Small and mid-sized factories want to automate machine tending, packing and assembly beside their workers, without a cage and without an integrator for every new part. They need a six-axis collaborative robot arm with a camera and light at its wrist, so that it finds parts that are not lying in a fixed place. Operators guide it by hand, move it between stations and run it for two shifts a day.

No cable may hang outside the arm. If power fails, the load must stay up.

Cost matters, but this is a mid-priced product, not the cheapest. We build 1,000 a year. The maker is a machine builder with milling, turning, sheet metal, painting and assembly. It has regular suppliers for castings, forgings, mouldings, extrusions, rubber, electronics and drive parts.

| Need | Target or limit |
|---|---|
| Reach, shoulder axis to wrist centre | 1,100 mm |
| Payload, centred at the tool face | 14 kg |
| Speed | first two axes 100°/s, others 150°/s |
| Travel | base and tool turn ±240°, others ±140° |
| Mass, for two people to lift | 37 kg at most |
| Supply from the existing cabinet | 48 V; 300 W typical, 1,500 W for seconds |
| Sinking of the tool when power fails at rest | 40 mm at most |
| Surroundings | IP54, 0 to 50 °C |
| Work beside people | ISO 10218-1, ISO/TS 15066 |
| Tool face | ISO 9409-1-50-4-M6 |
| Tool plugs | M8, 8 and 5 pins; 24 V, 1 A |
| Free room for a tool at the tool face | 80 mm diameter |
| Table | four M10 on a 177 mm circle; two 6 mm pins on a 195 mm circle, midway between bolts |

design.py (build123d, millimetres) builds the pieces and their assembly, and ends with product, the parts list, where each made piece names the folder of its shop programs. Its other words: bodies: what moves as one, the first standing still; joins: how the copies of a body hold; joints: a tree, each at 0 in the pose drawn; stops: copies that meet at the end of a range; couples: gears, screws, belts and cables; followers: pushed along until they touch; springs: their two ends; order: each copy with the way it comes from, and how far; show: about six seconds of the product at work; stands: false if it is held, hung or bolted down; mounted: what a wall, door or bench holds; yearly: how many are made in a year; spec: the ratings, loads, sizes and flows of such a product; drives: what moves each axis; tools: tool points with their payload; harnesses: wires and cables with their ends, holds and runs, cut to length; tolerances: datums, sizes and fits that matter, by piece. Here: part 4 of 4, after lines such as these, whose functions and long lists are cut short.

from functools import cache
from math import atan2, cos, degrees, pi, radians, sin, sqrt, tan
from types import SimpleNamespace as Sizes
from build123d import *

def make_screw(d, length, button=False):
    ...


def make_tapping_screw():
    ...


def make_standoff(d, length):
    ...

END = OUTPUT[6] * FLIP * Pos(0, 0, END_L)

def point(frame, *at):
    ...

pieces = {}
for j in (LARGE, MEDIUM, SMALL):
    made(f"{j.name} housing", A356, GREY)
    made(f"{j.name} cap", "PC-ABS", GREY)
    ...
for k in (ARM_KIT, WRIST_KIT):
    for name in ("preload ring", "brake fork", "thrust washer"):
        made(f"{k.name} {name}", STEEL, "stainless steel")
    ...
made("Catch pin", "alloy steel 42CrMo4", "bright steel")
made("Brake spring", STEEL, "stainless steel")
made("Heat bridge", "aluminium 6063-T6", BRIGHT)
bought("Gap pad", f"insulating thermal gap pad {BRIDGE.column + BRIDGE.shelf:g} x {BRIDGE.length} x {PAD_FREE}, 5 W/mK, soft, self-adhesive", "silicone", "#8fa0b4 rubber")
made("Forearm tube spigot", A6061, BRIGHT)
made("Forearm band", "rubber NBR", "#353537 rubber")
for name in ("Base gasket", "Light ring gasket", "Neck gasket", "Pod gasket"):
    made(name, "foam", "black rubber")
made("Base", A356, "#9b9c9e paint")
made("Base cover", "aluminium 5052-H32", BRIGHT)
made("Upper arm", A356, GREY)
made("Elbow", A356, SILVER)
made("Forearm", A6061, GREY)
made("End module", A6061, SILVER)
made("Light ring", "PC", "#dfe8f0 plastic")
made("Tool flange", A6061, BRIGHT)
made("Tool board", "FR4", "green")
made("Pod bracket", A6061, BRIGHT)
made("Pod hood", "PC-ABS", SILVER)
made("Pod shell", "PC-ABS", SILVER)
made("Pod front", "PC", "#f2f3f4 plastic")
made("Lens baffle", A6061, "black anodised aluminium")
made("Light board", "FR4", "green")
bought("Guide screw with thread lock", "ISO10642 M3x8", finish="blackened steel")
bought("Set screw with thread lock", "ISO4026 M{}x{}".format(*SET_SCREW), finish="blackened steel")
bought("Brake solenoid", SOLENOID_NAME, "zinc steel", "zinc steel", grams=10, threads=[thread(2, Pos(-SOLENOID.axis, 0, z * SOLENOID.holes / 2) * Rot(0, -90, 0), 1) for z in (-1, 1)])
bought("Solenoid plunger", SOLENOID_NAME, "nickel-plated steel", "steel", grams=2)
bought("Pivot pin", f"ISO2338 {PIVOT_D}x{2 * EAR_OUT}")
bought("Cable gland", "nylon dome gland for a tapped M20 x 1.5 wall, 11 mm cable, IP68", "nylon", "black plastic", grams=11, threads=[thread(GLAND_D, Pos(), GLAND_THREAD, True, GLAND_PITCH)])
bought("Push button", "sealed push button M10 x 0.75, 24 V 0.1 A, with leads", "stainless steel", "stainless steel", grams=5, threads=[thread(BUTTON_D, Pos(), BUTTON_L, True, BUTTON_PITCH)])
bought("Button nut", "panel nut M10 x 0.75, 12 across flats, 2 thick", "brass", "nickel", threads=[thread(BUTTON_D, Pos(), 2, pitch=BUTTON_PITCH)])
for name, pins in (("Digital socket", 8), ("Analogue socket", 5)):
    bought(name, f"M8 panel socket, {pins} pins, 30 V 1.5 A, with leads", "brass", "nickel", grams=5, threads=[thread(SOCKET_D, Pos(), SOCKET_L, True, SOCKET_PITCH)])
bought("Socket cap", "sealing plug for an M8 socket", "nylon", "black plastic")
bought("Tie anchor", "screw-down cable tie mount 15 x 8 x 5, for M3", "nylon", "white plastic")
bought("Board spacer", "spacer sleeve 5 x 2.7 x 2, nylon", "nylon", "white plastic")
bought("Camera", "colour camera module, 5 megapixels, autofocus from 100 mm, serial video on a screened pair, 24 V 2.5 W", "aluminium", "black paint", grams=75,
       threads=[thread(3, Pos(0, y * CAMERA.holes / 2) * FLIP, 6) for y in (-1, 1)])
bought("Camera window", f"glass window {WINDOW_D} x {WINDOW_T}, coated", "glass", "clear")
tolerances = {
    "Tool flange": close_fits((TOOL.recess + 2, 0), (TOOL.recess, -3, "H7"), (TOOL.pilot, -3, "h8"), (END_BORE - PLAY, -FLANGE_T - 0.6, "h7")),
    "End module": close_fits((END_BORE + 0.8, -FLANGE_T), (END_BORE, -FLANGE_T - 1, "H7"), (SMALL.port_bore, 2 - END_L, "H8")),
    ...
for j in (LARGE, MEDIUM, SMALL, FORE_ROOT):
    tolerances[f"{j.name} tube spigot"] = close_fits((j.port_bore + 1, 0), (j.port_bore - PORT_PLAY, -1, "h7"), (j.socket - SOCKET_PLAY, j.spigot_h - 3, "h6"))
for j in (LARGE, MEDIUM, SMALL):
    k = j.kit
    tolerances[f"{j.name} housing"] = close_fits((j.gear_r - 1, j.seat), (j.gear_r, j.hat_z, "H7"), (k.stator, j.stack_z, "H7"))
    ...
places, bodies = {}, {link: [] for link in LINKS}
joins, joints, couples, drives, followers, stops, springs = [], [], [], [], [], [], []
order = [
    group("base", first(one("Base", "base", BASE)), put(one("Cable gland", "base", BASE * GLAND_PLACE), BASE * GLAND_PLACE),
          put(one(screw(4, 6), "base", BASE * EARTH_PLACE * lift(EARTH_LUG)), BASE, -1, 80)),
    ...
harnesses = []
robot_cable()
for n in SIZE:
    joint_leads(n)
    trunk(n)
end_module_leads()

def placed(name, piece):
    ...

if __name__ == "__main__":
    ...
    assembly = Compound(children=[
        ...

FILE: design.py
        *placed("Screw M3x16 with thread lock", make_screw(3, 16)),  # Screw M3x16 with thread lock
        *placed("Standoff M3x20", make_standoff(3, 20)),  # Standoff M3x20
        *placed("Screw M2.5x8", make_screw(2.5, 8)),  # Screw M2.5x8
        *placed("Screw M3x8", make_screw(3, 8)),  # Screw M3x8
        *placed("Screw M4x20", make_screw(4, 20)),  # Screw M4x20
        *placed("Hood screw", make_tapping_screw()),  # Hood screw
        *placed("Standoff M3x60", make_standoff(3, 60)),  # Standoff M3x60
        *placed("Screw M3x10", make_screw(3, 10)),  # Screw M3x10
        *placed("Screw M4x8", make_screw(4, 8)),  # Screw M4x8
    ])

product = {
    "name": "Six-axis collaborative robot arm with wrist camera, 1100 mm, 14 kg",
    "yearly": 1000,
    "pieces": pieces,
    "bodies": bodies,
    "joins": joins,
    "joints": joints,
    "couples": couples,
    "followers": followers,
    "stops": stops,
    "springs": springs,
    "drives": drives,
    "tools": [{"on": "Tool flange-1", "at": point(END, 0, 0, 0), "payload_kg": 14}],
    "harnesses": harnesses,
    "tolerances": tolerances,
    "order": order,
    "show": [
        {"move": {"J1": -40, "J2": 35, "J3": -35, "J6": 50}, "seconds": 1.2},
        {"move": {"J1": -40, "J2": 58, "J3": -30, "J4": -28, "J6": 50}, "seconds": 0.9},
        {"move": {"J1": -10, "J2": 25, "J3": -55, "J4": 30, "J6": 50}, "seconds": 1.1},
        {"move": {"J1": 70, "J2": 35, "J3": -70, "J4": -20, "J5": -60, "J6": -225}, "seconds": 2},
        {"move": {"J1": 0, "J2": 0, "J3": 0, "J4": 0, "J5": 0, "J6": 0}, "seconds": 1.8},
    ],
    "stands": False,
    "mounted": ["Base-1"],
    "spec": {"grams": 32500, "volts": 48, "watts": 300, "ip": 54, "celsius": [0, 50], "mates": [["Tool flange-1", "PCD 50"]]},
}
